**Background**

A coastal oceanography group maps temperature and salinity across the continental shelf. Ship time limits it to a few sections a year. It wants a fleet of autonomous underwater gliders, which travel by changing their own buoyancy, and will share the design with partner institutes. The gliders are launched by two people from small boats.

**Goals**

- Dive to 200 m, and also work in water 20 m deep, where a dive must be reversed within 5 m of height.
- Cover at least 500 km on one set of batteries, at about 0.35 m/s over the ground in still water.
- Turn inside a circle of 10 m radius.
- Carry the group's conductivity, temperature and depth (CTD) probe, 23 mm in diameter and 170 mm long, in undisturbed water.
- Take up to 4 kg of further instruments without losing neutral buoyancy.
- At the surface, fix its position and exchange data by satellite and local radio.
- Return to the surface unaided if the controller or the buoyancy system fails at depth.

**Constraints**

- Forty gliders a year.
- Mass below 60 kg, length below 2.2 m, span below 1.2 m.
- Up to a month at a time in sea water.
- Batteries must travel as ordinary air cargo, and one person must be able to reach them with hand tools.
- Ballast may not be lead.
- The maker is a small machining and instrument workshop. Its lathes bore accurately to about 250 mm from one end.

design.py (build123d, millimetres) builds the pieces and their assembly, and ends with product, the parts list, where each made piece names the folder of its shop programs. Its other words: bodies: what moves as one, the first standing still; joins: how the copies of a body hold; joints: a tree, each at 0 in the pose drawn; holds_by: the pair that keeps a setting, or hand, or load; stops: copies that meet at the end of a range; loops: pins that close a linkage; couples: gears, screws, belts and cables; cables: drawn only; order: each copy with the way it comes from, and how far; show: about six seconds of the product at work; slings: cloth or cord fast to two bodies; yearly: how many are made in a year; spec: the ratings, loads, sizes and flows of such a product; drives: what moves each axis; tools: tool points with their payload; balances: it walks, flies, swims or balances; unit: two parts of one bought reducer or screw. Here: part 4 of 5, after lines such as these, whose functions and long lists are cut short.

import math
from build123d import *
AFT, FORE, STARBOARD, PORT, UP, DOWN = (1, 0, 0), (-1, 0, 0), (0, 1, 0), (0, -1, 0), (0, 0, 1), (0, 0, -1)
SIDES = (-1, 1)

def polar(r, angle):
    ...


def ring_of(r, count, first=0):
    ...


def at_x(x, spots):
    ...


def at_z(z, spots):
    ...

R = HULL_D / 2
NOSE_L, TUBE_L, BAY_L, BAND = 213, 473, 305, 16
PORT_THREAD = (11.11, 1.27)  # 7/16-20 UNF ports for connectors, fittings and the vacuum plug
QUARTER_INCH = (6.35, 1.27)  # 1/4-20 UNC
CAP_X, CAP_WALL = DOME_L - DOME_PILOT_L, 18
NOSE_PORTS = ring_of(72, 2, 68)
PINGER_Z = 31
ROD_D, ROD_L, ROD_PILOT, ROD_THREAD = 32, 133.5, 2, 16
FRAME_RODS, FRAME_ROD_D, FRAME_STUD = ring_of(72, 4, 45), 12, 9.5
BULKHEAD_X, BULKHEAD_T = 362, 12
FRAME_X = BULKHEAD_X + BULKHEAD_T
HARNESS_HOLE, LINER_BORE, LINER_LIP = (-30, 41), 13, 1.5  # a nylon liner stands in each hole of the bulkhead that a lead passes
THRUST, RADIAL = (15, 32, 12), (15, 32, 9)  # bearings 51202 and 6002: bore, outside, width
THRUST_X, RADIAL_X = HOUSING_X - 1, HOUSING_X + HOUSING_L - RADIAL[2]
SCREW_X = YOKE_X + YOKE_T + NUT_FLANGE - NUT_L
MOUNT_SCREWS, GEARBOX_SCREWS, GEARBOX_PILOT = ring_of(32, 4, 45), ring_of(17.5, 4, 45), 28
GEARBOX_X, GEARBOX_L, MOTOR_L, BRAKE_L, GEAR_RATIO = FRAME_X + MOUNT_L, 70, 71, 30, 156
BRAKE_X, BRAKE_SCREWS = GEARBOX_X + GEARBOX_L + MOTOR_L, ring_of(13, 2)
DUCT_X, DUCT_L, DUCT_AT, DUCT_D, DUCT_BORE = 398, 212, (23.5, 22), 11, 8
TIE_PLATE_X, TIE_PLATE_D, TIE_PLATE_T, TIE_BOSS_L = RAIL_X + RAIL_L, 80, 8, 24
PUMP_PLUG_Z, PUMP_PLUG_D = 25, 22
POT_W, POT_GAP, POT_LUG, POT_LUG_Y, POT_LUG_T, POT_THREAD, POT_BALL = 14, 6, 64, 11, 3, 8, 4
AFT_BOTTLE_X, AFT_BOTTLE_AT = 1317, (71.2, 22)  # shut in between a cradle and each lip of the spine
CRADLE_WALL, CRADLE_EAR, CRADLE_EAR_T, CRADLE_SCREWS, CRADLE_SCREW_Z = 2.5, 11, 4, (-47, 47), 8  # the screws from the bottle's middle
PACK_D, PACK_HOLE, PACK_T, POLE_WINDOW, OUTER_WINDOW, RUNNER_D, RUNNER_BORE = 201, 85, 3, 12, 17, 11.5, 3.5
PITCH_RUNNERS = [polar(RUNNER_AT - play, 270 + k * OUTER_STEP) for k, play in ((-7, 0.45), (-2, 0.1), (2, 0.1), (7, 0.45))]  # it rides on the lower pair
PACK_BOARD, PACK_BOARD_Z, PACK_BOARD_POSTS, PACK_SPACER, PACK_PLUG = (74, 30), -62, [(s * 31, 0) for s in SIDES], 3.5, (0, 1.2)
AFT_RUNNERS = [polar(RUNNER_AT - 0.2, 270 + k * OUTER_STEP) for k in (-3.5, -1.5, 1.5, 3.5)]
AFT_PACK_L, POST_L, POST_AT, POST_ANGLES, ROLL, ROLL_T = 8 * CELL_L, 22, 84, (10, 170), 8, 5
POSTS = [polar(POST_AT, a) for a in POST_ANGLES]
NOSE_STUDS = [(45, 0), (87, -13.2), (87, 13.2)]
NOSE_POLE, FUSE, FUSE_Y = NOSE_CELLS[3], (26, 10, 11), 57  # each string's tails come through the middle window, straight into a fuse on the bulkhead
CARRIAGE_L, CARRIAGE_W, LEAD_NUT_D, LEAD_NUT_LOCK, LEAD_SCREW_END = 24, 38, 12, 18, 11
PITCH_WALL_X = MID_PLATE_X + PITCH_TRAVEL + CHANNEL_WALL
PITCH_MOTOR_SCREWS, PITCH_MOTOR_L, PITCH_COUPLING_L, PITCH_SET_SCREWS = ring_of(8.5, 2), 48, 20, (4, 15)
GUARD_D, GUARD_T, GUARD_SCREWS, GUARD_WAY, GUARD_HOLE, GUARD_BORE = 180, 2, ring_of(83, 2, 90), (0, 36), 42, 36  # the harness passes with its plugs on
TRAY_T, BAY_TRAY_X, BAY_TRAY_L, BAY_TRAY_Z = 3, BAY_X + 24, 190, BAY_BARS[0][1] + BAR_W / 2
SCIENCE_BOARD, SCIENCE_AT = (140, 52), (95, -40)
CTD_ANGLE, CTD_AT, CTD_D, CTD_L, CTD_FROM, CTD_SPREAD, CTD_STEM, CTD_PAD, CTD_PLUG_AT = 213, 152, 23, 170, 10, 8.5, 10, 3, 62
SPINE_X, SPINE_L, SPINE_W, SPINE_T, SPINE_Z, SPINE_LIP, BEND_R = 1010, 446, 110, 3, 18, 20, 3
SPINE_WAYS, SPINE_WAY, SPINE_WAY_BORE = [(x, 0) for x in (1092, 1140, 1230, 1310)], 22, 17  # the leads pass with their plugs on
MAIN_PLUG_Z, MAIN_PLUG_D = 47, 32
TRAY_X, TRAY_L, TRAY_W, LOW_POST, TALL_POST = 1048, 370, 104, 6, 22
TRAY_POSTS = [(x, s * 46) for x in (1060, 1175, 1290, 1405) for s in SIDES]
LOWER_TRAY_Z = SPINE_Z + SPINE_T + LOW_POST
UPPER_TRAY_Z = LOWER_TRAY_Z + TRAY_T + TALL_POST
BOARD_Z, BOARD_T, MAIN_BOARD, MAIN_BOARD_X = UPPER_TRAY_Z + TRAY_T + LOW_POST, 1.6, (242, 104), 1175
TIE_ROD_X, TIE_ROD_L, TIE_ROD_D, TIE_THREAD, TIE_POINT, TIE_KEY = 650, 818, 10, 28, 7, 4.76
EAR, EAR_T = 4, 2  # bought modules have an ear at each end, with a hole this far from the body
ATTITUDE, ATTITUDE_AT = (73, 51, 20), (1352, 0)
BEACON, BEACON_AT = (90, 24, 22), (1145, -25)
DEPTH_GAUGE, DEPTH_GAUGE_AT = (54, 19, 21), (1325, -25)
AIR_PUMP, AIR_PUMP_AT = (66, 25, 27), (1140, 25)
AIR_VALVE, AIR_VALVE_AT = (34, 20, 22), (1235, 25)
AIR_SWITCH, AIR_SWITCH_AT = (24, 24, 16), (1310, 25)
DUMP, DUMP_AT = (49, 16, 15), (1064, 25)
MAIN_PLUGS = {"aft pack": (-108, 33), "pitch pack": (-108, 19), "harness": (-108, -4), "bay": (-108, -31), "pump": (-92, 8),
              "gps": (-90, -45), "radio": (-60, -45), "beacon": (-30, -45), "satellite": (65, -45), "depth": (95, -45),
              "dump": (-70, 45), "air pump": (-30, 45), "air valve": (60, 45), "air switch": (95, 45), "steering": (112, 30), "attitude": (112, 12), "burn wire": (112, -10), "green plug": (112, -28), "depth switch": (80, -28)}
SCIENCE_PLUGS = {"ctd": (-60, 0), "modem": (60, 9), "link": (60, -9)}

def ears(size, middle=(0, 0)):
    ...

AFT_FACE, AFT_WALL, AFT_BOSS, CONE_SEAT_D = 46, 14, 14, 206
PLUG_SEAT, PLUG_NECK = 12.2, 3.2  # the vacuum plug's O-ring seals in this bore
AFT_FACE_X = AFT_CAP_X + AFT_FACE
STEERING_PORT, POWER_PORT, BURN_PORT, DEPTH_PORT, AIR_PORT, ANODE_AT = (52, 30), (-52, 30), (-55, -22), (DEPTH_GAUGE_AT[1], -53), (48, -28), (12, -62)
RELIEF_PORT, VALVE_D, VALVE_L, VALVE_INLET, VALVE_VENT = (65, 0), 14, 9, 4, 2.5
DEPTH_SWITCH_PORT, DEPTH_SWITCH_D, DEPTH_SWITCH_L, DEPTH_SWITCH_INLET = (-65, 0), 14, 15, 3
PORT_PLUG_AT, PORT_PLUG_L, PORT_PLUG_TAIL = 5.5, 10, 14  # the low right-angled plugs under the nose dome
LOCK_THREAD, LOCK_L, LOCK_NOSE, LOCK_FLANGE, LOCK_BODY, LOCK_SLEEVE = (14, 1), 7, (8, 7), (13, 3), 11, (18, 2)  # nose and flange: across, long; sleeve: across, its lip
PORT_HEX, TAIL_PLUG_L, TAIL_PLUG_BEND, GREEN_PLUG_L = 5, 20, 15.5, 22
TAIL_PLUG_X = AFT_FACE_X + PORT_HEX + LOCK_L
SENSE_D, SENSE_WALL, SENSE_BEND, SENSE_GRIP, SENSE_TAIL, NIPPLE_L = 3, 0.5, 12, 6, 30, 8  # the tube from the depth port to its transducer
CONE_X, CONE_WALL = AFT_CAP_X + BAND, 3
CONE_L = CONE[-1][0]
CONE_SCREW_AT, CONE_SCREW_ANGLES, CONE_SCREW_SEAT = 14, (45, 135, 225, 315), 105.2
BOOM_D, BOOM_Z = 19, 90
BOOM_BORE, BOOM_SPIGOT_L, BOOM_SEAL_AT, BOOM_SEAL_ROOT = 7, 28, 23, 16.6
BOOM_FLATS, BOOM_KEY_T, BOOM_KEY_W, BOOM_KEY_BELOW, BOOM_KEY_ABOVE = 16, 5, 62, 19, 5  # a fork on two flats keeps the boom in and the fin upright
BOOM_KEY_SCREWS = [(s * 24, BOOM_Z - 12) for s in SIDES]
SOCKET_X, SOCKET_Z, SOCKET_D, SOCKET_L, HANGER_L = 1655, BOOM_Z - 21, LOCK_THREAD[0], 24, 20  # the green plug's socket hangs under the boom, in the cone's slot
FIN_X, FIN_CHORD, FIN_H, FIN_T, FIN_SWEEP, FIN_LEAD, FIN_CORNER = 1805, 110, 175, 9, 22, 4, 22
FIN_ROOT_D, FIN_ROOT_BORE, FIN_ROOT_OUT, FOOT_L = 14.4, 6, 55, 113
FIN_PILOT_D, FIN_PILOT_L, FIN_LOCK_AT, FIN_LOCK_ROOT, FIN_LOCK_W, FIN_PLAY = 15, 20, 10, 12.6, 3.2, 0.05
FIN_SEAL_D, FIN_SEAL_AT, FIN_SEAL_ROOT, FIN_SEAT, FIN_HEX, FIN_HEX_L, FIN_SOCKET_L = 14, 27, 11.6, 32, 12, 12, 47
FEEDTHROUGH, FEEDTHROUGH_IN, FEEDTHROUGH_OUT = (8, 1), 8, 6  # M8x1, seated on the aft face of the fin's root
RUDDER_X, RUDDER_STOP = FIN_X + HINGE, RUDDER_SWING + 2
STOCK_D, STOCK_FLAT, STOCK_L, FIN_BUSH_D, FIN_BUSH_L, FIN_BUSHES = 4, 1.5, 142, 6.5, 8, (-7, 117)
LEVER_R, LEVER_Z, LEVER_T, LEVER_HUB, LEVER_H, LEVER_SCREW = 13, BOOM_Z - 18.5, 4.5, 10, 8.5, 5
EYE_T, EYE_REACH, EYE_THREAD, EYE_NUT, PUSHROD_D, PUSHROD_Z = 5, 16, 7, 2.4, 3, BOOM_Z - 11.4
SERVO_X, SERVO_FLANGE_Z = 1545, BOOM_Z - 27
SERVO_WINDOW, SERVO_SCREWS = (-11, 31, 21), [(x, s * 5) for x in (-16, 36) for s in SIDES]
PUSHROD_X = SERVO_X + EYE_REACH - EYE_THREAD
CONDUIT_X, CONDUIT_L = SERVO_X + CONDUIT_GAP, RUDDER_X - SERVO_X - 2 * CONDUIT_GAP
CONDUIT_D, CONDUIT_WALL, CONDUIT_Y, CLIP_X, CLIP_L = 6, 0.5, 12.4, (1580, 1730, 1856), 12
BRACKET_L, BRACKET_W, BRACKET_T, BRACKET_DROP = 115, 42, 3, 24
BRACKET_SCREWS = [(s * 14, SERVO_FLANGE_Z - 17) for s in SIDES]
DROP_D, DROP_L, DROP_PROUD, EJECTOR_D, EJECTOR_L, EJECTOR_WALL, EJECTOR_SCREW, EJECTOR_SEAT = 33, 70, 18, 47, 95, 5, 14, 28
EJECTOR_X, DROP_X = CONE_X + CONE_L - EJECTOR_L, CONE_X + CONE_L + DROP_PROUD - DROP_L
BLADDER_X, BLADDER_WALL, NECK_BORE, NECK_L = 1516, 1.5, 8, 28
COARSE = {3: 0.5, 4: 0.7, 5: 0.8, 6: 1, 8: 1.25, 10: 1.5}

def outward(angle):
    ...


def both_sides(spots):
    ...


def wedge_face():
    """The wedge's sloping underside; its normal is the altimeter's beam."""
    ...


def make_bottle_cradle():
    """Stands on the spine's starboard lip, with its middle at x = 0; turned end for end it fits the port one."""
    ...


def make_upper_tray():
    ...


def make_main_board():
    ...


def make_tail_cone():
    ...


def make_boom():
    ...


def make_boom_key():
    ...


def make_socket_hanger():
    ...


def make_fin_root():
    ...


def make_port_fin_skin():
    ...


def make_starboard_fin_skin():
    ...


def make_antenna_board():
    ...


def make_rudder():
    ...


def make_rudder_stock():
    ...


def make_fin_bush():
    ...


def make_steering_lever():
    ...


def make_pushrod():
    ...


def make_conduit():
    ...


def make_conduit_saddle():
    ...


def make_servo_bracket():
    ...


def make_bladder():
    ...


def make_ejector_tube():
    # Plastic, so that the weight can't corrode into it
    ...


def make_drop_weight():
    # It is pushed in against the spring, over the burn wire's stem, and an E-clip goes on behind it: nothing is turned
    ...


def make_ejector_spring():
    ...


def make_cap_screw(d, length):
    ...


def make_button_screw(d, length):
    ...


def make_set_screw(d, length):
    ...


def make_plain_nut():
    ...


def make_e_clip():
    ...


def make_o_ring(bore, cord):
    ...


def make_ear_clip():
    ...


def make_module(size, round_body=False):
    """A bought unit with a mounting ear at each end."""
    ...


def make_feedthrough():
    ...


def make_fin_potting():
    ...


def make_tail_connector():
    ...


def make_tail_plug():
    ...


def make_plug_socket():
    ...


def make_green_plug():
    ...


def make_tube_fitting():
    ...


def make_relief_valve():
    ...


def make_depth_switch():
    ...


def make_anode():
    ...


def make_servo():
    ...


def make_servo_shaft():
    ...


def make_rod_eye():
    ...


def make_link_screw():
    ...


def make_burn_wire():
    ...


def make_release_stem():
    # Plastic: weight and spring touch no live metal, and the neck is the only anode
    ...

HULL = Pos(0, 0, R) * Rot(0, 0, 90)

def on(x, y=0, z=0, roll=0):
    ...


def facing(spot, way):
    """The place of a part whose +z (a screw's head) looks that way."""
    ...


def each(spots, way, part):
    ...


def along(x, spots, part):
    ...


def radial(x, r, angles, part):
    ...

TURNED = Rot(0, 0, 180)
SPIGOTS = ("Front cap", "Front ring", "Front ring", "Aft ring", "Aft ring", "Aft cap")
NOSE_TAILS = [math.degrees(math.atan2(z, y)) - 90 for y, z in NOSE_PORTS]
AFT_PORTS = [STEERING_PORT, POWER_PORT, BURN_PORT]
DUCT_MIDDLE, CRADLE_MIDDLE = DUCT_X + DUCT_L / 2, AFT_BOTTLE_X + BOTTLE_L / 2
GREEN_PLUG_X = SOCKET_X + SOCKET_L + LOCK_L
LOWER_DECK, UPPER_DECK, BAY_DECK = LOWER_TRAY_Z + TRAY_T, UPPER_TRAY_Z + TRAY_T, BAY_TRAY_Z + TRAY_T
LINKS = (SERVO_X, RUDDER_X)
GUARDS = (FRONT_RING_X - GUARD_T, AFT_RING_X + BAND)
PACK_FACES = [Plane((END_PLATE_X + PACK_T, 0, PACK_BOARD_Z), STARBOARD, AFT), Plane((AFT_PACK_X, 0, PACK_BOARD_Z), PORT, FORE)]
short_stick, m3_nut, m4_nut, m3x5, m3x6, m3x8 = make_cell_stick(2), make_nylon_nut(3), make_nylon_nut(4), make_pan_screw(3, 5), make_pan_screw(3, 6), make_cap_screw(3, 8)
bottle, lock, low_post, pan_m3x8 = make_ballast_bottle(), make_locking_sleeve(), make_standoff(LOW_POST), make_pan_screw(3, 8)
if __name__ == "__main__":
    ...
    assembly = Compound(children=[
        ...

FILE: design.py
        on(TRAY_X, 0, UPPER_TRAY_Z) * make_upper_tray(),  # Upper tray-1
        *each(at_z(UPPER_DECK, TRAY_POSTS[:6]), UP, low_post),  # Board standoff
        *each(at_z(UPPER_DECK, TRAY_POSTS[6:]), UP, m3x6),  # Upper tray screw
        on(MAIN_BOARD_X, 0, BOARD_Z) * make_main_board(),  # Main board-1
        *each(at_z(BOARD_Z + BOARD_T, TRAY_POSTS[:6]), UP, m3x5),  # Main board screw
        on(*ATTITUDE_AT, UPPER_DECK) * make_module(ATTITUDE),  # Attitude sensor-1
        *each(at_z(UPPER_DECK + EAR_T, ears(ATTITUDE, ATTITUDE_AT)), UP, m3x5),  # Attitude screw
        *along(AFT_BOTTLE_X, both_sides([AFT_BOTTLE_AT]), bottle),  # Ballast bottle
        *[place * make_bottle_cradle() for place in (on(CRADLE_MIDDLE) * TURNED, on(CRADLE_MIDDLE))],  # Bottle cradle
        *[facing((CRADLE_MIDDLE + x, s * (SPINE_W / 2 + CRADLE_EAR_T), CRADLE_SCREW_Z), (0, s, 0)) * pan_m3x8 for s in SIDES for x in CRADLE_SCREWS],  # Cradle screw
        *along(AFT_FACE_X, AFT_PORTS, make_tail_connector()),  # Tail connector
        *[on(TAIL_PLUG_X, y, z, 90) * make_tail_plug() for y, z in AFT_PORTS],  # Tail plug
        *along(TAIL_PLUG_X, AFT_PORTS, lock),  # Locking sleeve
        on(SOCKET_X + SOCKET_L - HANGER_L, 0, BOOM_Z) * make_socket_hanger(),  # Socket hanger-1
        on(SOCKET_X, 0, SOCKET_Z) * make_plug_socket(),  # Plug socket-1
        on(GREEN_PLUG_X, 0, SOCKET_Z) * make_green_plug(),  # Green plug-1
        on(GREEN_PLUG_X, 0, SOCKET_Z) * lock,  # Green plug sleeve-1
        *along(AFT_FACE_X, [AIR_PORT, DEPTH_PORT], make_tube_fitting()),  # Tube fitting
        on(AFT_FACE_X, *RELIEF_PORT) * make_relief_valve(),  # Relief valve-1
        on(AFT_FACE_X, *DEPTH_SWITCH_PORT) * make_depth_switch(),  # Depth switch-1
        on(AFT_FACE_X, *ANODE_AT) * make_anode(),  # Anode-1
        on(BLADDER_X, 0, AIR_PORT[1]) * make_bladder(),  # Air bladder-1
        on(BLADDER_X - NECK_L + 2, *AIR_PORT) * make_ear_clip(),  # Bladder clip-1
        on(AFT_FACE_X, 0, BOOM_Z) * make_boom(),  # Boom-1
        facing((AFT_FACE_X - BOOM_SEAL_AT, 0, BOOM_Z), AFT) * make_o_ring(16, 1.5),  # Boom seal-1
        on(AFT_FACE_X) * make_boom_key(),  # Boom key-1
        *each(at_x(AFT_FACE_X + BOOM_KEY_T, BOOM_KEY_SCREWS), AFT, make_cap_screw(5, 12)),  # Boom key screw
        on(FIN_X, 0, BOOM_Z) * make_fin_root(),  # Fin root-1
        facing((FIN_X - FIN_SEAL_AT, 0, BOOM_Z), AFT) * make_o_ring(11, 1.5),  # Fin seal-1
        *[facing((FIN_X - FIN_LOCK_AT, s * (FIN_LOCK_ROOT / 2 + 3), BOOM_Z), (0, s, 0)) * make_set_screw(3, 3) for s in SIDES],  # Fin screw
        on(FIN_X + FIN_ROOT_OUT, 0, BOOM_Z) * make_feedthrough(),  # Antenna feedthrough-1
        on(FIN_X, 0, BOOM_Z) * make_port_fin_skin(),  # Port fin skin-1
        on(FIN_X, 0, BOOM_Z) * make_starboard_fin_skin(),  # Starboard fin skin-1
        on(FIN_X, BOARD_T / 2, BOOM_Z, 90) * make_antenna_board(),  # Antenna board-1
        on(FIN_X, 0, BOOM_Z) * make_fin_potting(),  # Fin potting-1
        *[on(RUDDER_X, 0, BOOM_Z + z) * Rot(0, -90, 0) * make_fin_bush() for z in FIN_BUSHES],  # Fin bush
        on(RUDDER_X, 0, BOOM_Z) * make_rudder(),  # Rudder-1
        on(RUDDER_X, 0, LEVER_Z) * make_rudder_stock(),  # Rudder stock-1
        *[on(x, 0, LEVER_Z) * make_steering_lever() for x in LINKS],  # Steering lever
        *each([(x, -STOCK_FLAT - 4, LEVER_Z + LEVER_SCREW) for x in LINKS], PORT, make_set_screw(3, 4)),  # Lever screw
        *each([(x, LEVER_R, LEVER_Z + LEVER_T) for x in LINKS], UP, make_link_screw()),  # Link screw
        *[on(x, LEVER_R, PUSHROD_Z) * Rot(0, 0, way) * make_rod_eye() for x, way in zip(LINKS, (0, 180))],  # Rod eye
        *[facing((x + way[0] * EYE_REACH, LEVER_R, PUSHROD_Z), way) * make_plain_nut() for x, way in zip(LINKS, (AFT, FORE))],  # Eye nut
        on(PUSHROD_X, LEVER_R, PUSHROD_Z) * make_pushrod(),  # Pushrod-1
        on(CONDUIT_X, CONDUIT_Y, PUSHROD_Z) * make_conduit(),  # Conduit-1
        *[on(x, 0, BOOM_Z) * make_conduit_saddle() for x in CLIP_X],  # Conduit saddle
        on(AFT_FACE_X, 0, SERVO_FLANGE_Z) * make_servo_bracket(),  # Servo bracket-1
        *each(at_x(AFT_FACE_X + BRACKET_T, BRACKET_SCREWS), AFT, make_cap_screw(5, 10)),  # Bracket screw
        on(SERVO_X, 0, SERVO_FLANGE_Z) * make_servo(),  # Steering servo-1
        on(SERVO_X, 0, SERVO_FLANGE_Z) * make_servo_shaft(),  # Servo shaft-1
        *each([(SERVO_X + x, y, SERVO_FLANGE_Z + 3) for x, y in SERVO_SCREWS], UP, m3x6),  # Servo screw
        on(CONE_X) * make_tail_cone(),  # Tail cone-1
        *radial(CONE_X + CONE_SCREW_AT, CONE_SCREW_SEAT, CONE_SCREW_ANGLES, make_button_screw(4, 10)),  # Cone screw
        on(EJECTOR_X) * make_ejector_tube(),  # Ejector tube-1
        *radial(CONE_X + CONE_L - EJECTOR_SCREW, EJECTOR_SEAT, (0, 180), make_button_screw(4, 10)),  # Ejector screw
        facing((EJECTOR_X + EJECTOR_WALL, 0, 0), AFT) * make_ejector_spring(),  # Ejector spring-1
        on(DROP_X) * make_drop_weight(),  # Drop weight-1
        on(EJECTOR_X) * make_burn_wire(),  # Burn wire-1
        on(EJECTOR_X) * make_release_stem(),  # Release stem-1
        HULL * Plane((DROP_X + DROP_L, 0, 0), DOWN, AFT).location * make_e_clip(),  # Release clip-1
    ])


# ================================================================ Product

ALLOY, SHEET, STAINLESS, ACETAL = "aluminium 6061-T6", "aluminium 5052-H32", "stainless steel 316", "acetal (POM)"
YELLOW, ORANGE, RED, BLACK, SILVER = "#f2dc3a paint", "#f4573f paint", "#c9232a paint", "black anodised aluminium", "aluminium"


def made(material, finish, *names):
    return {name: {"folder": name.lower().replace(" ", "_"), "material": material, "finish": finish} for name in names}


def stock(size, *names):
    return {name: {"bought": size, "material": STAINLESS, "finish": "stainless steel"} for name in names}


def unit(what, grams, finish, material="stainless steel 304", threads=()):
    return {"bought": what, "grams": grams, "finish": finish, "material": material, **({"threads": list(threads)} if threads else {})}


def thread(male, size, start, way, length):
    d, pitch = size if isinstance(size, tuple) else (size, COARSE[size])
    return {"male": male, "d": d, "pitch": pitch, "from": list(start), "to": [a + b * length for a, b in zip(start, way)]}


def standoff(length):
    return unit(f"hexagon standoff M3 x {length}, male and female", 0.4 + length * 0.17, "stainless steel", threads=[thread(True, 3, (0, 0, 0), DOWN, 6), thread(False, 3, (0, 0, length), DOWN, 5)])


def copies(name, last, first=1):
    return [f"{name}-{k}" for k in range(first, last + 1)]


def one(*names):
    return [f"{name}-1" for name in names]


def put(what, way=None, travel=40, **words):
    what = what if isinstance(what, list) else [what if what[0] == "@" or what[-1].isdigit() else f"{what}-1"]
    return {"put": what, **({"from": heading(way), "travel": travel} if way else {}), **words}


def group(name, way, travel, *steps, **words):
    return [{"group": name, "steps": list(steps)}, put("@" + name, way, travel, **words)]


def heading(way):
    """A direction of the hull's frame, in the assembly's."""
    return [-way[1], way[0], way[2]]


def spot(x, y=0, z=0):
    return heading((x, y, z + R))


def apart(name, first, counts, way, travel):
    """Steps for sticks that lie side by side in rows: every other one of a row at a time."""
    starts = [first + sum(counts[:k]) for k in range(len(counts))]
    return [put(copies(name, start + count - 1, start)[odd::2], way, travel) for start, count in zip(starts, counts) for odd in (0, 1)]


def cable(d, finish, *points):
    """Points are (x, y, z), then the direction if it isn't that of the run, then the body if it isn't the hull."""
    through = []
    for k, point in enumerate(points):
        before, here, after = (Vector(points[min(max(k + s, 0), len(points) - 1)][:3]) for s in (-1, 0, 1))
        run = sum(((b - a).normalized() / (b - a).length for a, b in ((before, here), (here, after)) if (b - a).length), Vector())
        way = Vector(point[3]) if len(point) > 3 and point[3] else run
        through.append([point[4] if len(point) > 4 else "hull", spot(*point[:3]), [round(v, 3) for v in heading(tuple(way.normalized()))]])
    return {"d": d, "finish": finish, "through": through}


PUMP_MOTOR = "90 W 15 V DC motor with 156:1 planetary gearbox, 42 mm"
PITCH_MOTOR = "15 V 5 W DC motor with gearbox, 25 mm, 0.2 N m at 120 rpm"
SERVO = "sealed underwater servo 5 V 2 W, 0.6 N m, 200 m"
BALL_SCREW, LEAD_SCREW = "ball screw 20 x 5 with SFU2005 nut, machined end and integral collar", "lead screw Tr8x1.5 with bronze nut and machined ends"
TAIL_PLUG, GREEN_PLUG = "right-angled wet-mate plug, 10 A, with captive locking sleeve M14x1, moulded on its lead", "wet-mate shorting plug, two loops, with locking sleeve M14x1"
BURN_WIRE = "electrolytic burn wire release 15 V 0.3 A: a sleeved anode wire with a bare neck, insulated from its head, which is the cathode, and ending in a moulded plastic stem"
LOCK_FEMALE = thread(False, LOCK_THREAD, (1 - LOCK_L, 0, 0), AFT, LOCK_L + 1)
PORT_MALE = thread(True, PORT_THREAD, (0, 0, 0), FORE, AFT_WALL)
SHORT_STICK = unit("two alkaline C cells, 3 V, tab-welded, in a sleeve with insulating ends", 130, "dark blue plastic", "PVC")

PIECES = {
    **made(ALLOY, YELLOW, "Front cap", "Hull tube", "Front ring", "Bay tube", "Aft ring", "Aft cap"),
    **made("PA12", YELLOW, "Nose dome"),
    **made("PA12", ORANGE, "Tail cone"),
    **made("phenolic laminate", ORANGE, "Wing"),
    **made("PA12", RED, "Port fin skin", "Starboard fin skin", "Rudder"),
    **made(ALLOY, "#9aa3ab paint", "Boom"),
    **made(ALLOY, BLACK, "Pump head", "Crown plate", "Cylinder", "Piston", "Wing rail", "Boom key", "Fin root"),
    **made("aluminium 7075-T6", BLACK, "Frame rod"),
    **made(ALLOY, SILVER, "Piston rod", "Yoke", "Bulkhead", "Bearing housing", "Motor mount", "Pump rail", "Tie plate", "Pitch channel", "Bay bar", "Guide tube", "Pack post", "Spine root", "Front block", "Aft block"),
    **made(SHEET, SILVER, "Pitch motor plate", "Guard plate", "Payload tray", "Spine", "Lower tray", "Upper tray"),
    **made(SHEET, BLACK, "Pack front plate", "Pack mid plate", "Pack end plate", "Nose pack plate", "Roll plate", "Aft pack plate", "Servo bracket"),
    **made("stainless steel 303", "stainless steel", "Pump coupling", "Pitch coupling", "Tie rod", "Collar", "Weight bar"),
    **made(STAINLESS, "stainless steel", "Vacuum plug", "Rudder stock", "Steering lever", "Pushrod", "Conduit", "Sense line"),
    **made(ACETAL, "white plastic", "Guide bush", "Carriage", "Short runner", "Long runner", "Fin bush"),
    **made(ACETAL, "black plastic", "Ejector tube", "Pump saddle", "Altimeter wedge"),
    **made("PA12", "grey plastic", "Conduit saddle", "Socket hanger", "Lead duct", "Bottle hood", "Bottle cradle"),
    **made("PVC", "black plastic", "Air bladder"),
    **made("brass C360", "dark grey paint", "Drop weight"),
    **made("stainless steel 304", "stainless steel", "Ejector spring", "Trim plate"),
    **made("FR4", "green", "Main board", "Science board", "Antenna board", "Pack board"),
    # Screws into metal go in with removable thread locker, unless they have a nylon-insert nut
    **stock("ISO4762 M3x8", "Pump connector screw", "Altimeter electronics screw", "Pitch pot screw"),
    **stock("ISO4762 M3x10", "Pitch plate screw", "Piston pot screw"), **stock("ISO4762 M3x16", "Dome screw"), **stock("ISO4762 M3x35", "Brake screw"),
    **stock("ISO4762 M4x10", "CTD screw"), **stock("ISO4762 M4x12", "Altimeter screw", "Gearbox screw"), **stock("ISO4762 M4x14", "Cylinder screw"),
    **stock("ISO4762 M4x16", "Head screw"), **stock("ISO4762 M4x20", "Channel screw"), **stock("ISO4762 M4x45", "Bottle screw"), **stock("ISO4762 M4x50", "Wedge screw"),
    **stock("ISO4762 M5x10", "Bracket screw"), **stock("ISO4762 M5x12", "Spine screw", "Boom key screw"), **stock("ISO4762 M5x16", "Pack screw"),
    **stock("ISO4762 M5x18", "Tie plate screw"), **stock("ISO4762 M5x25", "Mount screw", "Wing rail screw"),
    **stock("ISO4762 M6x20", "Root bolt"), **stock("ISO4762 M6x30", "Nut screw", "Weight screw"),
    **stock("ISO4762 M8x25", "Frame screw"), **stock("ISO4762 M8x30", "Bar screw"), **stock("ISO4017 M8x30", "Bay bolt"),
    **stock("ISO7045 M3x5", "Modem screw", "Science board screw", "Spine module screw", "Radio screw", "Main board screw", "Attitude screw"),
    **stock("ISO7045 M3x6", "Main connector screw", "Upper tray screw", "Servo screw"), **stock("ISO7045 M3x8", "Pack board screw", "Fuse screw", "Duct screw", "Cradle screw"),
    **stock("ISO7045 M4x8", "Payload tray screw", "Guard screw"), **stock("ISO7045 M4x35", "Block screw"),
    **stock("ISO7380 M4x10", "Cone screw", "Ejector screw"), **stock("ISO7380 M4x25", "Wing bolt"),
    **stock("ISO10642 M3x8", "Pitch motor screw"), **stock("ISO10642 M5x16", "Pump rail screw"),
    **stock("ISO4026 M3x3", "Fin screw"), **stock("ISO4026 M3x4", "Pitch coupling screw", "Lever screw"), **stock("ISO4026 M4x6", "Coupling screw"), **stock("ISO4026 M4x10", "Saddle screw"), **stock("ISO4026 M4x12", "Lead nut screw"),
    **stock("ROD M4x128", "Nose pack stud"), **stock("ROD M3x214", "Pitch pack stud"), **stock("ROD M3x413", "Aft pack stud"), **stock("ISO2338 2x8", "Hull dowel"), **stock("ISO4032 M3", "Eye nut"),
    **stock("ISO10511 M3", "Pitch pack nut", "Aft pack nut"), **stock("ISO10511 M4", "Nose pack nut", "Wing nut"), **stock("ISO7040 M6", "Lead screw nut"), **stock("CLINCH M4", "Block nut"),
    **stock("BEARING 6002", "Screw bearing inner", "Screw bearing outer"), **stock("DIN6799 4", "Release clip"),
    **{name: {"bought": f"ORING {size}", "material": "rubber NBR"} for name, size in (("Hull seal", "196.4x3.53"), ("Plug seal", "8.9x1.8"), ("CTD seal", "7.2x1.5"), ("Boom seal", "16x1.5"), ("Fin seal", "11x1.5"))},
    "Roll screw": unit("socket cap screw 1/4-20 x 5/8", 6.5, "stainless steel", threads=[thread(True, QUARTER_INCH, (0, 0, 0), DOWN, 15.9)]),
    "Collar pin": unit("spring pin ISO 8752 3 x 16", 0.5, "stainless steel"),
    "Coupling key": unit("parallel key DIN 6885 B 4 x 4 x 14", 1.8, "steel", "steel C45"),
    "Bush circlip": {**unit("circlip DIN 471 18 x 1.2", 1.1, "stainless steel"), "flexible": True},
    "Pack spacer": unit("spacer 3.2 x 6 x 3.5", 0.1, "white plastic", "PA6"),
    "Roll washer": unit("plain washer 1/4 in", 1.5, "stainless steel"),
    "Lead screw spacer": unit("spacer ring 6 x 8 x 2", 0.4, "stainless steel"),
    "Lock nut": unit("bearing lock nut KM2, M15x1", 10, "steel", "steel C45", [thread(False, (15, 1), (0, 0, 0), AFT, 5)]),
    "Link screw": unit("shoulder screw 4 x 5, M3", 1.2, "stainless steel", STAINLESS, [thread(True, 3, (0, 0, 0), DOWN, 4)]),
    "Rod eye": unit("rod eye M3, 4 mm bore", 0.6, "black plastic", ACETAL, [thread(False, 3, (EYE_REACH, 0, 0), FORE, EYE_THREAD + 2)]),
    "Lifting eye": unit("eye bolt M6", 14, "dark grey steel", STAINLESS, [thread(True, 6, (0, 0, 0), DOWN, 8)]),
    "Science standoff": standoff(LOW_POST), "Lower standoff": standoff(LOW_POST), "Board standoff": standoff(LOW_POST), "Tall standoff": standoff(TALL_POST),
    "Pitch bearing inner": unit("flanged ball bearing F686ZZ", 1, "steel", "bearing steel 100Cr6"),
    "Pitch bearing outer": unit("flanged ball bearing F686ZZ", 2, "steel", "bearing steel 100Cr6"),
    "Guard grommet": unit("cable grommet for a 42 mm hole", 2.5, "black rubber", "rubber EPDM"),
    "Spine grommet": unit("cable grommet for a 22 mm hole", 1.3, "black rubber", "rubber EPDM"),
    "Hole liner": unit("insulating push-in bush for a 17 mm hole", 1.5, "black plastic", "PA6"),
    "String fuse": unit("shut fuse holder with a 3 A fuse, 32 V", 5, "black plastic", "PA6"),
    "Bladder clip": unit("stepless ear clip 11.3", 1.5, "stainless steel", STAINLESS),
    "Thrust shaft washer": unit("thrust ball bearing 51202", 30, "steel", "bearing steel 100Cr6"),
    "Thrust housing washer": unit("thrust ball bearing 51202", 16, "steel", "bearing steel 100Cr6"),
    "Stop bearing": unit("needle thrust bearing 20 x 35 x 4, an AXK 2035 cage between two races that are clipped together", 15, "steel", "bearing steel 100Cr6"),
    "Rolling diaphragm": unit("rolling diaphragm, nitrile on polyester fabric, 95 mm bore, 85 mm piston", 40, "black rubber", "rubber NBR"),
    "Ball screw": unit(BALL_SCREW, 430, "steel", "bearing steel 100Cr6", [thread(True, (15, 1), (RADIAL_X + RADIAL[2] - SCREW_X, 0, 0), AFT, 6)]),
    "Ball nut": unit(BALL_SCREW, 310, "steel", "bearing steel 100Cr6"),
    "Pump gearmotor": unit(PUMP_MOTOR, 640, "black paint", threads=[thread(False, 4, (0, y, z), AFT, 8) for y, z in GEARBOX_SCREWS] + [thread(False, 3, (GEARBOX_L + MOTOR_L, y, z), FORE, 6) for y, z in BRAKE_SCREWS]),
    "Gearbox shaft": unit(PUMP_MOTOR, 60, "steel"),
    "Pump rotor": unit(PUMP_MOTOR, 100, "copper"),
    "Pump brake": unit("latching brake 15 V 4 W, 0.4 N m", 160, "steel"),
    "Lead screw": unit(LEAD_SCREW, 65, "stainless steel", threads=[thread(True, 6, (0, 0, 0), FORE, LEAD_SCREW_END), thread(True, 6, (PITCH_WALL_X - FRAME_X, 0, 0), AFT, 7)]),
    "Lead nut": unit(LEAD_SCREW, 11, "bronze", "phosphor bronze", [thread(True, (LEAD_NUT_D, 1), (2, 0, 0), AFT, CARRIAGE_L - 4)]),
    "Pitch gearmotor": unit(PITCH_MOTOR, 90, "steel", threads=[thread(False, 3, (0, y, z), AFT, 6) for y, z in PITCH_MOTOR_SCREWS]),
    "Pitch motor shaft": unit(PITCH_MOTOR, 3, "steel"),
    "Piston pot": unit("linear potentiometer 10 k, 80 mm travel and 2 mm overtravel, with ball coupling", 35, "black plastic", "PBT-GF30"),
    "Piston pot rod": unit("linear potentiometer 10 k, 80 mm travel and 2 mm overtravel, with ball coupling", 11, "stainless steel", threads=[thread(True, 4, (POT_GAP, 0, 0), AFT, POT_THREAD)]),
    "Pitch pot": unit("linear potentiometer 10 k, 50 mm travel and 2 mm overtravel, with ball coupling", 26, "black plastic", "PBT-GF30"),
    "Pitch pot rod": unit("linear potentiometer 10 k, 50 mm travel and 2 mm overtravel, with ball coupling", 8, "stainless steel", threads=[thread(True, 4, (POT_GAP, 0, 0), AFT, POT_THREAD)]),
    "Steering servo": unit(SERVO, 95, "black plastic", ACETAL), "Servo shaft": unit(SERVO, 2, "stainless steel", STAINLESS),
    "Pitch cell stick": SHORT_STICK, "Nose cell stick": SHORT_STICK,
    "Aft cell stick": unit("four pairs of alkaline C cells, 3 V each, tab-welded, in one sleeve with insulating ends", 520, "dark blue plastic", "PVC"),
    "Ballast bottle": unit("60 ml bottle with 200 g of non-magnetic stainless steel 304 shot, 1 mm, annealed", 210, "white plastic", "HDPE"),
    "Antenna feedthrough": unit("hermetic coaxial feedthrough, 50 ohm, M8x1, with face seal, 70 bar", 6, "gold", "brass C360", [thread(True, FEEDTHROUGH, (0, 0, 0), FORE, FEEDTHROUGH_IN)]),
    "Fin potting": unit("epoxy potting compound, poured under vacuum", 5, "black plastic", "resin"),
    "Pump connector": unit("keyed circular connector, 28 poles, mated pair", 35, "black plastic", "PA6"),
    "Main connector": unit("keyed circular connector, 63 poles of 7.5 A, mated pair", 70, "black plastic", "PA6"),
    "Bulkhead connector": unit("wet-mate bulkhead connector, 10 A, 7/16-20, with face seal", 25, "stainless steel", STAINLESS, [PORT_MALE]),
    "Port plug": unit("low right-angled wet-mate plug, 10 A, moulded on its lead", 6, "black rubber", "rubber CR"),
    "Tail connector": unit("wet-mate bulkhead connector, 10 A, 7/16-20, with face seal and M14x1 shell", 31, "stainless steel", STAINLESS, [PORT_MALE, thread(True, LOCK_THREAD, (PORT_HEX, 0, 0), AFT, LOCK_L)]),
    "Tail plug": unit(TAIL_PLUG, 6, "black rubber", "rubber CR"), "Locking sleeve": unit(TAIL_PLUG, 2, "black plastic", ACETAL, [LOCK_FEMALE]),
    "Plug socket": unit("wet-mate in-line socket, 4 poles, 10 A, with M14x1 shell, moulded on its lead", 12, "black plastic", "PVC", [thread(True, LOCK_THREAD, (SOCKET_L, 0, 0), AFT, LOCK_L)]),
    "Green plug": unit(GREEN_PLUG, 8, "green rubber", "rubber CR"), "Green plug sleeve": unit(GREEN_PLUG, 2, "green plastic", ACETAL, [LOCK_FEMALE]),
    "Tube fitting": unit("bulkhead tube fitting, 7/16-20, with face seal", 24, "stainless steel", STAINLESS, [PORT_MALE]),
    "Relief valve": unit("subsea pressure relief valve, opens outward at 8 psi, 7/16-20, with face seal, 70 bar from outside", 28, "stainless steel", STAINLESS, [PORT_MALE]),
    "Depth switch": unit("subsea pressure switch, 1 A, closes at 1 bar above hull pressure, 7/16-20, with face seal, 70 bar from outside", 35, "stainless steel", STAINLESS, [PORT_MALE]),
    "Anode": unit("zinc anode 19 x 25 with M6 stud", 50, "zinc", "zinc", [thread(True, 6, (0, 0, 0), FORE, 6)]),
    "Burn wire": unit(BURN_WIRE, 9, "stainless steel", STAINLESS), "Release stem": unit(BURN_WIRE, 4, "black plastic", ACETAL),
    "Pinger transducer": unit("potted 9 to 14 kHz transducer for pinger and acoustic modem, with M6 stud", 75, "black plastic", "PVC", [thread(True, 6, (0, 0, 0), AFT, 5.5)]),
    "Altimeter": unit("potted 170 kHz altimeter transducer, 100 m", 60, "black plastic", "PVC"),
    "Altimeter electronics": unit("altimeter and pinger drivers, 15 V 1 W, with a relay that leaves the transducer to the modem while they are off", 25, "green plastic", "ABS"),
    "CTD": unit("unpumped CTD probe with 500 psi transducer, 15 V 0.2 W", 420, "titanium", "titanium grade 2"),
    "Acoustic modem": unit("acoustic modem electronics, 15 V, 15 W sending", 700, "aluminium", ALLOY),
    "GPS receiver": unit("GPS receiver 5 V 0.5 W", 35, "aluminium", ALLOY),
    "Radio modem": unit("900 MHz radio modem 15 V 3 W", 75, "aluminium", ALLOY),
    "Satellite modem": unit("satellite modem 15 V 4 W", 300, "dark grey paint", ALLOY),
    "Antenna amplifier": unit("antenna amplifier and combiner, 5 V 0.2 W through the GPS lead", 30, "aluminium", ALLOY),
    "Attitude sensor": unit("compass and tilt module 5 V 0.1 W", 50, "green plastic", "ABS"),
    "Locator beacon": unit("401 MHz satellite locator beacon 15 V 1 W", 70, "aluminium", ALLOY),
    "Catalyst": unit("gas recombination catalyst canister", 40, "aluminium", ALLOY),
    "Depth transducer": unit("pressure transducer 300 psi, 5 V, with 3 mm compression port", 70, "stainless steel", STAINLESS),
    "Air pump": unit("diaphragm air pump 15 V 3 W", 100, "black plastic", "PA6"),
    "Air valve": unit("latching three-way solenoid valve 15 V 1 W", 45, "brass", "brass C360"),
    "Dump resistor": unit("aluminium-clad resistor 6.8 ohm 50 W", 30, "aluminium", ALLOY),
    "Pressure switch": unit("differential pressure switch, 1 A, opens at 6 psi", 20, "black plastic", "PA6"),
}

PLANNED_THREADS = {
    "Front cap": [thread(False, 8, (CAP_WALL, y, z), FORE, FRAME_STUD + 1.5) for y, z in FRAME_RODS],
    "Frame rod": [thread(True, 8, (-FRAME_STUD, 0, 0), AFT, FRAME_STUD - 2.5)],
    "Crown plate": [thread(True, 10, (24, 0, 0), FORE, 17)],
    "Piston rod": [thread(False, 10, (0, 0, 0), AFT, ROD_THREAD)],
    "Tie rod": [thread(True, 8, (0, 0, 0), AFT, TIE_THREAD)],
    "Tie plate": [thread(False, 8, (0, 0, 0), AFT, TIE_PLATE_T + TIE_BOSS_L)],
    "Pack post": [thread(True, 8, (-13, 0, 0), AFT, 10.5)],
    "Aft ring": [thread(False, 8, (0, y, z), AFT, BAND) for y, z in POSTS],
    "Vacuum plug": [thread(True, PORT_THREAD, (-12, 0, 0), AFT, 12 - PLUG_NECK)],
    "Aft cap": [thread(False, PORT_THREAD, (AFT_FACE, 0, 0), AFT, AFT_BOSS - PLUG_NECK)],
    "Bulkhead": [thread(False, 4, (0, y, z), AFT, BULKHEAD_T) for y, z in both_sides(NOSE_STUDS)],
    "Pack front plate": [thread(False, 3, (0, y, z), AFT, PACK_T) for y, z in PITCH_RUNNERS],
    "Roll plate": [thread(False, 3, (0, y, z), AFT, ROLL_T) for y, z in AFT_RUNNERS],
}
for name, threads in PLANNED_THREADS.items():
    PIECES[name]["threads"] = threads

BODIES = {
    "hull": one("Front cap"),
    "piston": one("Crown plate", "Piston", "Piston rod", "Yoke", "Ball nut", "Piston pot rod") + copies("Guide bush", 2) + copies("Bush circlip", 2) + copies("Nut screw", 4),
    "pump screw": one("Ball screw", "Stop bearing", "Thrust shaft washer", "Screw bearing inner", "Lock nut", "Coupling key", "Pump coupling", "Coupling screw", "Gearbox shaft"),
    "pump rotor": one("Pump rotor"),
    "pitch pack": one("Carriage", "Lead nut", "Lead nut screw", "Pitch pot rod", "Pack front plate", "Pack mid plate", "Pack end plate", "Pack board") + copies("Pitch cell stick", 60) + copies("Short runner", 8)
    + copies("Pitch pack stud", 4) + copies("Pitch pack nut", 4) + copies("Pack spacer", 2) + copies("Pack board screw", 2) + copies("Pack screw", 2),
    "pitch screw": one("Lead screw", "Lead screw spacer", "Lead screw nut", "Pitch coupling", "Pitch motor shaft") + copies("Pitch bearing inner", 2) + copies("Pitch coupling screw", 2),
    "aft pack": one("Roll plate", "Aft pack plate") + copies("Aft cell stick", 15) + copies("Long runner", 4) + copies("Aft pack stud", 4) + copies("Aft pack nut", 4)
    + ["Pack board-2"] + copies("Pack spacer", 4, 3) + copies("Pack board screw", 4, 3),
    "crank": one("Servo shaft", "Steering lever", "Lever screw", "Link screw"),
    "pushrod": one("Pushrod") + copies("Rod eye", 2) + copies("Eye nut", 2),
    "rudder": ["Rudder-1", "Rudder stock-1", "Steering lever-2", "Lever screw-2", "Link screw-2"],
}

JOINS = [
    # The cells are taped together and wrapped between their plates
    *[[stick, "Pack mid plate-1", "glue"] for stick in copies("Pitch cell stick", 60)],
    *[[stick, "Roll plate-1", "glue"] for stick in copies("Aft cell stick", 15)],
    *[[f"Nose cell stick-{k + 1}", f"Nose pack plate-{2 - k // 5}", "glue"] for k in range(10)],
    *[[bush, "Yoke-1", "press"] for bush in copies("Guide bush", 2)],
    *[[nut, "Spine-1", "press"] for nut in copies("Block nut", 6)],
    *[[f"Collar pin-{k}", part, "press"] for k in (1, 2) for part in (f"Collar-{k}", "Tie rod-1")],
    # Retaining compound
    ["Screw bearing outer-1", "Bearing housing-1", "glue"], ["Thrust housing washer-1", "Bearing housing-1", "glue"], ["Stop bearing-1", "Ball screw-1", "glue"],
    *[[ring, "Pitch channel-1", "glue"] for ring in copies("Pitch bearing outer", 2)],
    *[[dowel, f"{seat}-1", "press"] for dowel, seat in zip(copies("Hull dowel", 6), SPIGOTS)],
    *[[liner, "Bulkhead-1", "press"] for liner in copies("Hole liner", 3)],
    *[[f"Port plug-{k}", f"Bulkhead connector-{k}", "press"] for k in (1, 2)], *[[f"Tail plug-{k}", f"Tail connector-{k}", "press"] for k in (1, 2, 3)],
    ["Green plug-1", "Plug socket-1", "press"], ["Air bladder-1", "Tube fitting-1", "crimp"], ["Bladder clip-1", "Air bladder-1", "clamp"],
    # Epoxy
    *[[part, "Fin root-1", "glue"] for part in one("Port fin skin", "Starboard fin skin")],
    ["Fin potting-1", "Antenna board-1", "glue"], *[["Socket hanger-1", part, "glue"] for part in one("Boom", "Plug socket")],
    ["Port fin skin-1", "Starboard fin skin-1", "glue"], ["Antenna board-1", "Starboard fin skin-1", "glue"],
    # The O-rings are only stretched into their grooves
    *[[seal, f"{seat}-1", "press"] for seal, seat in zip(copies("Hull seal", 6), SPIGOTS)],
    # Compression fittings, which can be undone
    *[["Sense line-1", end, "crimp"] for end in ("Depth transducer-1", "Tube fitting-2")],
    ["Rudder-1", "Rudder stock-1", "glue"],
    *[[saddle, part, "glue"] for saddle, seat in zip(copies("Conduit saddle", 3), one("Boom", "Boom", "Starboard fin skin")) for part in (seat, "Conduit-1")],
]

ORDER = [
    put("Front cap"), put("Hull dowel-1", AFT, 30), put("Hull seal-1", AFT, 30), put("Cylinder", AFT, 130), put(copies("Cylinder screw", 4), AFT, 130),
    *group("saddle", AFT, 140,
           put("Pump saddle"), put(copies("Ballast bottle", 2), AFT, 50), put("Bottle hood", AFT, 50), put(copies("Bottle screw", 2), AFT, 60), put(one("Piston pot", "Piston pot rod"), DOWN), put(copies("Piston pot screw", 2), DOWN),
           put("Altimeter electronics", PORT), put(copies("Altimeter electronics screw", 2), PORT), put("Saddle screw", STARBOARD)),
    put(copies("Frame rod", 4), AFT, 140),
    *group("piston", FORE, 170, put("Piston rod"), put("Piston", FORE, 60), put("Rolling diaphragm", FORE, 60), put("Crown plate", FORE)),
    put("Pump head", FORE), put(copies("Head screw", 8), FORE),
    *group("yoke", AFT, 140, put("Yoke"), put(copies("Guide bush", 2), AFT), put(copies("Bush circlip", 2), FORE, 10)),
    *group("ball screw", AFT, 170, put("Ball screw"), put("Stop bearing", FORE, 150), put("Ball nut", FORE, 60)),  # the nut is wound on from its transfer sleeve
    put(copies("Nut screw", 4), AFT, 200), put(one("Thrust shaft washer", "Thrust housing washer"), AFT, 80),
    *group("bulkhead", AFT, 180,
           put("Bulkhead"), put("Bearing housing", FORE), put(copies("Hole liner", 3), AFT), put(copies("String fuse", 2), AFT), put(copies("Fuse screw", 4), AFT),
           *group("pitch drive", AFT, 40,
                  put("Pitch channel"), *group("carriage", UP, 40, put("Carriage"), put("Lead nut", AFT), put("Lead nut screw", UP)), put("Lead screw", AFT, 240),
                  put(["Pitch bearing inner-1", "Pitch bearing outer-1"], FORE), put(["Pitch bearing inner-2", "Pitch bearing outer-2"], AFT),
                  put("Lead screw spacer", FORE), put("Lead screw nut", FORE), put("Pitch coupling", AFT),
                  *group("pitch motor", AFT, 30, put("Pitch motor plate"), put(one("Pitch gearmotor", "Pitch motor shaft"), AFT), put(copies("Pitch motor screw", 2), FORE)),
                  put(copies("Pitch plate screw", 4), AFT, 70), put(copies("Pitch coupling screw", 2), UP),
                  put(one("Pitch pot", "Pitch pot rod"), FORE, 130), put(copies("Pitch pot screw", 2), UP)),
           put(copies("Channel screw", 2), FORE), put(copies("Nose pack stud", 6), FORE), *[put(copies("Nose cell stick", 10)[k::5], FORE, 120) for k in range(5)],
           put(copies("Nose pack plate", 2), FORE), put(copies("Trim plate", 4, 3), FORE), put(copies("Trim plate", 2), FORE), put(copies("Nose pack nut", 6), FORE)),
    put(copies("Frame screw", 4), AFT), put(one("Screw bearing inner", "Screw bearing outer"), AFT, 50), put("Lock nut", AFT), put("Coupling key", STARBOARD, 15), put("Pump coupling", AFT), put("Coupling screw", UP, 15),
    *group("pump motor", AFT, 290,
           put("Motor mount"), put(one("Pump gearmotor", "Gearbox shaft", "Pump rotor"), AFT), put(copies("Gearbox screw", 4), FORE, 80),
           put("Pump brake", AFT), put(copies("Brake screw", 2), AFT, 50), put(copies("Pump rail", 2), AFT, 250), put(copies("Pump rail screw", 2), FORE)),
    put(copies("Mount screw", 4), AFT, 300), put(copies("Lead duct", 2), AFT, 260), put(copies("Duct screw", 4), UP, 60),
    put("Tie plate", AFT), put(copies("Tie plate screw", 2), AFT, 60), put("Pump connector", AFT, 50), put(copies("Pump connector screw", 2), AFT),
    put(copies("Bulkhead connector", 2), FORE, 50), put(copies("Port plug", 2), FORE), put("Pinger transducer", FORE), put("Altimeter wedge", FORE), put(copies("Wedge screw", 2), FORE, 60),
    put("Altimeter", tuple(wedge_face().z_dir), 60), put(copies("Altimeter screw", 4), tuple(wedge_face().z_dir), 60), put("Nose dome", FORE, 90), put(copies("Dome screw", 4), FORE, 110),
    put("Hull tube-1", AFT, 480),
    *group("pitch pack", AFT, 300,
           put("Pack front plate"), put(copies("Pitch pack stud", 4), AFT), put(copies("Short runner", 4), AFT, 220), *apart("Pitch cell stick", 1, (18, 12), AFT, 220), put("Pack mid plate", AFT, 120),
           put(copies("Short runner", 8, 5), AFT, 120), *apart("Pitch cell stick", 31, (18, 12), AFT, 120), put("Pack end plate", AFT), put(copies("Pitch pack nut", 4), AFT),
           put(copies("Pack spacer", 2), AFT), put("Pack board-1", AFT), put(copies("Pack board screw", 2), AFT)),
    put(copies("Pack screw", 2), AFT, 200),
    # The pump connector lies just inside the forward tube's mouth, and is mated while the bay still stands 120 mm back; its leads' slack is then fed back through the guard
    *group("bay", AFT, 120,
           put("Front ring"), put("Hull dowel-2", FORE, 30), put("Hull dowel-3", AFT, 30), put("Hull seal-2", FORE, 30), put("Hull seal-3", AFT, 30), put("Lifting eye-1", UP),
           *group("CTD", outward(CTD_ANGLE), 60, put("CTD"), put("CTD seal", outward(CTD_ANGLE + 180), 50)),
           *[put(f"CTD screw-{k + 1}", outward(CTD_ANGLE + s * CTD_SPREAD), 70) for k, s in enumerate(SIDES)],
           put(copies("Bay bar", 2), AFT), put(copies("Bar screw", 2), FORE, 60),
           *group("payload", UP, 140,
                  put("Payload tray"), put("Acoustic modem", UP), put(copies("Modem screw", 2), UP, 60), put(copies("Science standoff", 4), UP), put("Science board", UP), put(copies("Science board screw", 4), UP)),
           put(copies("Payload tray screw", 4), UP), put("Bay tube", AFT, 250),
           *group("aft ring", AFT, 250,
                  put("Aft ring"), put("Hull dowel-4", FORE, 30), put("Hull dowel-5", AFT, 30), put("Hull seal-4", FORE, 30), put("Hull seal-5", AFT, 30),
                  put(copies("Weight bar", 4), FORE), put(copies("Weight screw", 4), AFT, 60), put(copies("Pack post", 2), AFT), put("Lifting eye-2", UP)),
           put(copies("Bay bolt", 2), AFT, 60), put("Guard plate-1", FORE), put(copies("Guard screw", 2), FORE), put("Guide tube", AFT, 320), put("Guard plate-2", AFT), put(copies("Guard screw", 4, 3), AFT),
           put("Guard grommet-1", FORE, 15), put("Guard grommet-2", AFT, 15)),
    *group("aft pack", AFT, 40,
           put("Roll plate"), put(copies("Aft pack stud", 4), AFT), put(copies("Long runner", 4), AFT, 420), *apart("Aft cell stick", 1, (9, 6), AFT, 420), put("Aft pack plate", AFT), put(copies("Aft pack nut", 4), AFT),
           put(copies("Pack spacer", 4, 3), FORE), put("Pack board-2", FORE), put(copies("Pack board screw", 4, 3), FORE)),
    put(copies("Roll washer", 2), AFT), put(copies("Roll screw", 2), AFT),
    # The aft tube goes on with the aft end. The main connector lies just inside its mouth, and is mated while the tube still stands 120 mm back from the bay
    *group("aft end", AFT, 800,
           put("Aft cap"), put("Hull dowel-6", FORE, 30), put("Hull seal-6", FORE, 30), put("Lifting eye-3", UP),
           put(copies("Tail connector", 3), AFT), put(copies("Tube fitting", 2), AFT, 50), put("Relief valve", AFT), put("Depth switch", AFT), put("Anode", AFT),
           *group("chassis", FORE, 80,
                  put("Spine"), put(copies("Block nut", 6), UP, 15), put(copies("Spine grommet", 4), UP, 15), put("Spine root", DOWN), put(copies("Spine screw", 4), UP), put("Main connector", FORE), put(copies("Main connector screw", 4), FORE),
                  *group("tie rod", DOWN, 60,
                         put("Tie rod"), put("Collar-1", FORE, 450), put("Collar-2", AFT, 110), put(copies("Collar pin", 2), STARBOARD), put("Front block", FORE, 440), put("Aft block", AFT, 100)),
                  put(copies("Block screw", 6), DOWN), put(one("Locator beacon", "Catalyst", "Depth transducer", "Air pump", "Air valve", "Pressure switch", "Dump resistor"), DOWN, 50), put(copies("Spine module screw", 14), DOWN),
                  put("Sense line", path=[heading((SENSE_GRIP + 2, 0, 0)), heading((0, 0, -50))]),
                  put(copies("Lower standoff", 8), UP), put("Lower tray", UP, 60), put(one("GPS receiver", "Radio modem", "Satellite modem", "Antenna amplifier"), UP, 60), put(copies("Radio screw", 8), UP, 60),
                  put(copies("Tall standoff", 8), UP, 60), put("Upper tray", UP), put(copies("Board standoff", 6), UP), put(copies("Upper tray screw", 2), UP),
                  put("Main board", UP), put(copies("Main board screw", 6), UP), put("Attitude sensor", UP), put(copies("Attitude screw", 2), UP)),
           put(copies("Root bolt", 2), FORE, 460),
           *group("port bottle", PORT, 60, put("Bottle cradle-1"), put("Ballast bottle-3", STARBOARD)), put(copies("Cradle screw", 2), PORT, 60),
           *group("starboard bottle", STARBOARD, 60, put("Bottle cradle-2"), put("Ballast bottle-4", PORT)), put(copies("Cradle screw", 4, 3), STARBOARD, 60),
           put("Servo bracket", AFT), put(copies("Bracket screw", 2), AFT, 130), put(one("Steering servo", "Servo shaft"), UP, 80), put(copies("Servo screw", 4), UP, 50),
           put("Steering lever-1", UP), put("Lever screw-1", PORT),
           # The antenna lead comes with the boom. Its slim MMCX plug is drawn through the cap on a wire, and goes into the amplifier while the chassis is still bare
           *group("boom", None, None,
                  put("Boom"), put("Boom seal", FORE, 30), put("Boom key", DOWN), *group("socket", DOWN, 30, put("Socket hanger"), put("Plug socket", FORE)),
                  *group("fin", AFT, 60,
                         put("Fin root"), put("Fin seal", FORE, 30), put("Antenna feedthrough", AFT, 70), put("Starboard fin skin", STARBOARD), put("Antenna board", PORT), put(copies("Fin bush", 2), PORT), put("Port fin skin", PORT),
                         put("Fin potting", in_place="poured"), put("Rudder", AFT, 100), put("Rudder stock", DOWN, 160), put("Steering lever-2", DOWN), put("Lever screw-2", PORT)),
                  put("Fin screw-1", PORT, 15), put("Fin screw-2", STARBOARD, 15),
                  path=[heading((BOOM_SPIGOT_L + 4, 0, 0)), heading((0, 0, 80))]),
           put(copies("Boom key screw", 2), AFT),
           *group("linkage", STARBOARD, 40,
                  put("Conduit"), put("Conduit saddle-1", FORE, 60), put("Conduit saddle-2", AFT, 160), put("Conduit saddle-3", AFT), put("Pushrod", AFT, 340),
                  put("Eye nut-1", FORE), put("Eye nut-2", AFT), put("Rod eye-1", FORE), put("Rod eye-2", AFT)),
           put(copies("Link screw", 2), UP), put("Hull tube-2", FORE, 800)),
    *group("plug", AFT, 30, put("Vacuum plug"), put("Plug seal", FORE, 20)),
    *[put([f"Tail plug-{k}", f"Locking sleeve-{k}"], AFT) for k in (1, 2, 3)], *group("bladder", AFT, 200, put("Air bladder"), put("Bladder clip", FORE, 15)),
    *group("tail cone", AFT, 560,
           put("Tail cone"),
           *group("release", AFT, 110, put("Ejector tube"), put(one("Burn wire", "Release stem"), FORE, 130), put("Ejector spring", AFT, 130), put("Drop weight", AFT, 90), put("Release clip", UP, 25)),
           put("Ejector screw-1", STARBOARD), put("Ejector screw-2", PORT)),
    *[put(f"Cone screw-{k + 1}", outward(angle)) for k, angle in enumerate(CONE_SCREW_ANGLES)],
    put("Wing rail-1", PORT), put(copies("Wing rail screw", 2), PORT), put("Wing rail-2", STARBOARD), put(copies("Wing rail screw", 4, 3), STARBOARD),
    put("Wing-1", PORT), put("Wing-2", STARBOARD), put(copies("Wing bolt", 6), UP), put(copies("Wing nut", 6), DOWN), put(one("Green plug", "Green plug sleeve"), AFT),
]


def plug(name, rise=7):
    x, y = MAIN_PLUGS[name]
    return MAIN_BOARD_X + x, y, BOARD_Z + BOARD_T + rise


def bay_plug(name, rise=7):
    x, y = SCIENCE_PLUGS[name]
    return BAY_TRAY_X + SCIENCE_AT[0] + x, SCIENCE_AT[1] + y, BAY_DECK + LOW_POST + BOARD_T + rise


def over_the_side(name, *rest):
    """A lead from an edge plug of the main board, down past the upper tray; the rest of its way is given for the starboard side."""
    x0, y0, z0 = plug(name)
    side = math.copysign(1, y0)
    return cable(2, "grey plastic", (x0, y0, z0, UP), (x0, y0 + 8 * side, z0 + 8, (0, side, 0)), (x0, y0 + 16 * side, z0, DOWN), *[(x, side * y, z, (way[0], side * way[1], way[2])) for x, y, z, way in rest])


def to_radio(name, size):
    x = plug(name)[0]
    return over_the_side(name, (x, 61, LOWER_DECK + 16, DOWN), (x, 51, LOWER_DECK + 6, PORT), (x, size[1] / 2, LOWER_DECK + 6, PORT))


def through_the_spine(name, size, middle):
    """In under the lower tray, and down through the nearest way of the spine to a module's inner side."""
    x, gap = min((x for x, _ in SPINE_WAYS), key=lambda x: abs(x - middle[0])), LOWER_TRAY_Z - 2.5
    end = min(x, middle[0] + size[0] / 2 - 2)
    return over_the_side(name, (x, 63, gap + 8, DOWN), (x, 55, gap, PORT), (x, 9, gap, PORT), (x, 2, gap - 7, DOWN), ((x + end) / 2, 9, gap - 14, (end - x, 14, 0)), (end, abs(middle[1]) - size[1] / 2, gap - 14, STARBOARD))


def slack(x, y, r, z0, z1, turns=1):
    """A flat coil of spare lead, which begins and ends on its port side, heading aft."""
    corners = (list(zip(ring_of(r, 4, 270), (AFT, STARBOARD, FORE, PORT))) * (turns + 1))[: 4 * turns + 1]
    return [(x + u, y + v, z0 + (z1 - z0) * k / (4 * turns), way) for k, ((u, v), way) in enumerate(corners)]


def through_guard(k, y, z):
    return [(GUARDS[k] + x, y, z, AFT) for x in (-4, GUARD_T + 4)]


def main_connector(y, z, behind=False):
    return SPINE_X + (10 if behind else -22), y, MAIN_PLUG_Z + z, AFT


def plug_tail(x, port, angle):
    """Where the lead leaves a port plug whose tail points that way."""
    y, z = polar(PORT_PLUG_TAIL, angle)
    return x, port[0] + y, port[1] + z, outward(angle)


def pack_plug(k, body):
    return *PACK_FACES[k].from_local_coords((PACK_PLUG[0], PACK_BOARD[1] / 2, PACK_SPACER + BOARD_T + 4.5)), UP, body


def string_leads(face, plate, window, body):
    """The strings' tails, from the cells through a window of the pack's plate to the solder pads of its board."""
    start = face.to_local_coords(Vector(face.origin.X, *window))
    ways = (tuple(face.z_dir), tuple(face.x_dir - face.y_dir * 0.3), tuple(face.x_dir))
    return cable(3, "red plastic", *[(*face.from_local_coords(point), way, body) for point, way in zip((start - (0, 0, plate), start + (10, -3, 10), (-16, -12.5, 7)), ways)])


def through_duct(side, lane, k):
    """A lane at that angle in the duct on that side, and on into the pump connector."""
    (y, z), (u, v), (pole_y, pole_z) = DUCT_AT, polar(2, lane), polar(7.5, 45 * k)
    return [*[(x, side * (y + u), z + v, AFT) for x in (DUCT_X, DUCT_X + DUCT_L)], (TIE_PLATE_X - 2, pole_y, PUMP_PLUG_Z + pole_z, AFT)]


def through_bulkhead(u, v):
    return [(x, HARNESS_HOLE[0] + u, HARNESS_HOLE[1] + v, AFT) for x in (BULKHEAD_X - 2, FRAME_X - 2)]


def nose_string(side, lane, k):
    """A nose string's tails from its cells into its fuse, and the fused lead from there on."""
    x, pole, inboard = FRAME_X + 7, side * NOSE_POLE[0], (0, -side, 0)
    return [cable(2.5, "red plastic", (BULKHEAD_X, pole, 0, AFT), (x - 9, pole, 0, AFT), (x, pole - side * 9, 0, inboard), (x, side * (FUSE_Y + FUSE[1] / 2), 0, inboard)),
            cable(2.5, "red plastic", (x, side * (FUSE_Y - FUSE[1] / 2), 10, inboard), (x + 3, side * 38, 19), *through_duct(side, lane, k))]


def round_cylinder(*angles):
    return [(140, *polar(57, angle)) for angle in angles]


NOSE_LEADS = [plug_tail(CAP_X - PORT_PLUG_AT - PORT_PLUG_L / 2, port, angle) for port, angle in zip(NOSE_PORTS, NOSE_TAILS)]
STEERING_LEAD, POWER_LEAD, BURN_LEAD = (plug_tail(TAIL_PLUG_X + TAIL_PLUG_BEND, port, 90) for port in AFT_PORTS)
PUMP_PLUG_X = TIE_PLATE_X + TIE_PLATE_T + 22
UNDER_SPINE_LEADS = {"dump": (DUMP, DUMP_AT), "beacon": (BEACON, BEACON_AT), "depth": (DEPTH_GAUGE, DEPTH_GAUGE_AT), "air pump": (AIR_PUMP, AIR_PUMP_AT), "air valve": (AIR_VALVE, AIR_VALVE_AT), "air switch": (AIR_SWITCH, AIR_SWITCH_AT)}

# Five pairs of cells make a 15 V string; the tabs between the pairs are not drawn, and a pack's twelve tails are one lead
# Supply rails
#   BATTERY  15 V, 10 A: 12 strings in each of the pitch and aft packs, diode-joined and fused on its pack board, and the port nose string, fused at its cells; through the main fuse to the green plug
#   +15V     15 V, 8 A: back from the green plug's first loop; above 17.5 V a chopper sends what the pump motor gives back into the dump resistor
#   +5V      5 V, 1 A: converter on the main board; controller, potentiometers, depth transducer; from it 3.3 V for the memory card. It doesn't leave the hull
#   SERVO_5V 5 V, 0.5 A: the wet steering servo's own fused converter, with a switch by which the controller sheds it
#   BACKUP   15 V, 2 A: +15V, or the starboard nose string, fused at its cells, which comes through the green plug's second loop and is switched in only when the 5 V rail fails or an abort begins;
#            abort timer, brake, air pump and valve, burn wire, beacon, pinger. If the 5 V rail fails, the brake is set and the wire burns at once
#   ABORT    15 V, 0.5 A: the starboard nose string again, past the green plug and through the depth switch, which closes about 10 m down; diode-joined with BACKUP at the abort timer and the burn wire
#   Pulling the green plug breaks both loops: it cuts every drive and the controller, and above that depth the abort timer and the burn wire too
# Loads, their drivers on the main board, and their cables
#   pump motor 6 A: interlocked MOSFET bridge with a 7.5 A limit, which brakes in reset and at a limit comparator on the piston pot, 1 mm short of the aft stop; pump lead, harness
#   latching brake 0.3 A: DRV8871 bridge, harness    piston and pitch pots: analogue inputs, harness
#   pitch motor 0.5 A: DRV8871 bridge, harness    steering servo 0.4 A: pulse output, steering lead    burn wire 0.3 A: high-side switch, burn lead    dump resistor 2.6 A: MOSFET, own lead
#   air pump 0.2 A: MOSFET, in series with the pressure switch, own leads    latching air valve 0.1 A: DRV8871 bridge, own lead
#   depth transducer: analogue input, own lead    altimeter, pinger: high-side switch, harness
#   GPS, radio, satellite modem, beacon, compass, bay: a high-side switch and a serial port each, own leads
#   CTD, acoustic modem: a high-side switch and a serial port each on the science board; the modem sends and hears by the nose's transducer, through its coaxial lead and the pump connector
# Every lead that crosses a hull joint has a loop of slack for parting it by 120 mm: at the pump connector the harness, the modem's coaxial lead and the pitch pack's lead, at the main connector all that end there
CABLES = [
    cable(3, "black rubber", NOSE_LEADS[0], (79, 48, 52), (70, 38, 42), (63, 18, PINGER_Z + 1, PORT)),
    cable(3, "black rubber", NOSE_LEADS[1], (78, -49, -51), (63, -38, -44), (53, -16, -44, STARBOARD)),
    cable(2, "grey plastic", (CAP_X + AFT_WALL, *NOSE_PORTS[0], AFT), (124, *NOSE_PORTS[0], AFT), *round_cylinder(85, 110, 135), (144, *polar(62, 158)), (160, -66, 14, AFT)),
    cable(2, "grey plastic", (CAP_X + AFT_WALL, *NOSE_PORTS[1], AFT), (124, *NOSE_PORTS[1], AFT), *round_cylinder(228), (144, *polar(62, 204)), (160, -66, -14, AFT)),
    cable(3, "grey plastic", (182, -66, 14, AFT), (215, -49, 32), (250, -31, 43), *through_bulkhead(0, 0), *through_duct(-1, 90, 3)),
    *nose_string(-1, 330, 4), *nose_string(1, 30, 0),
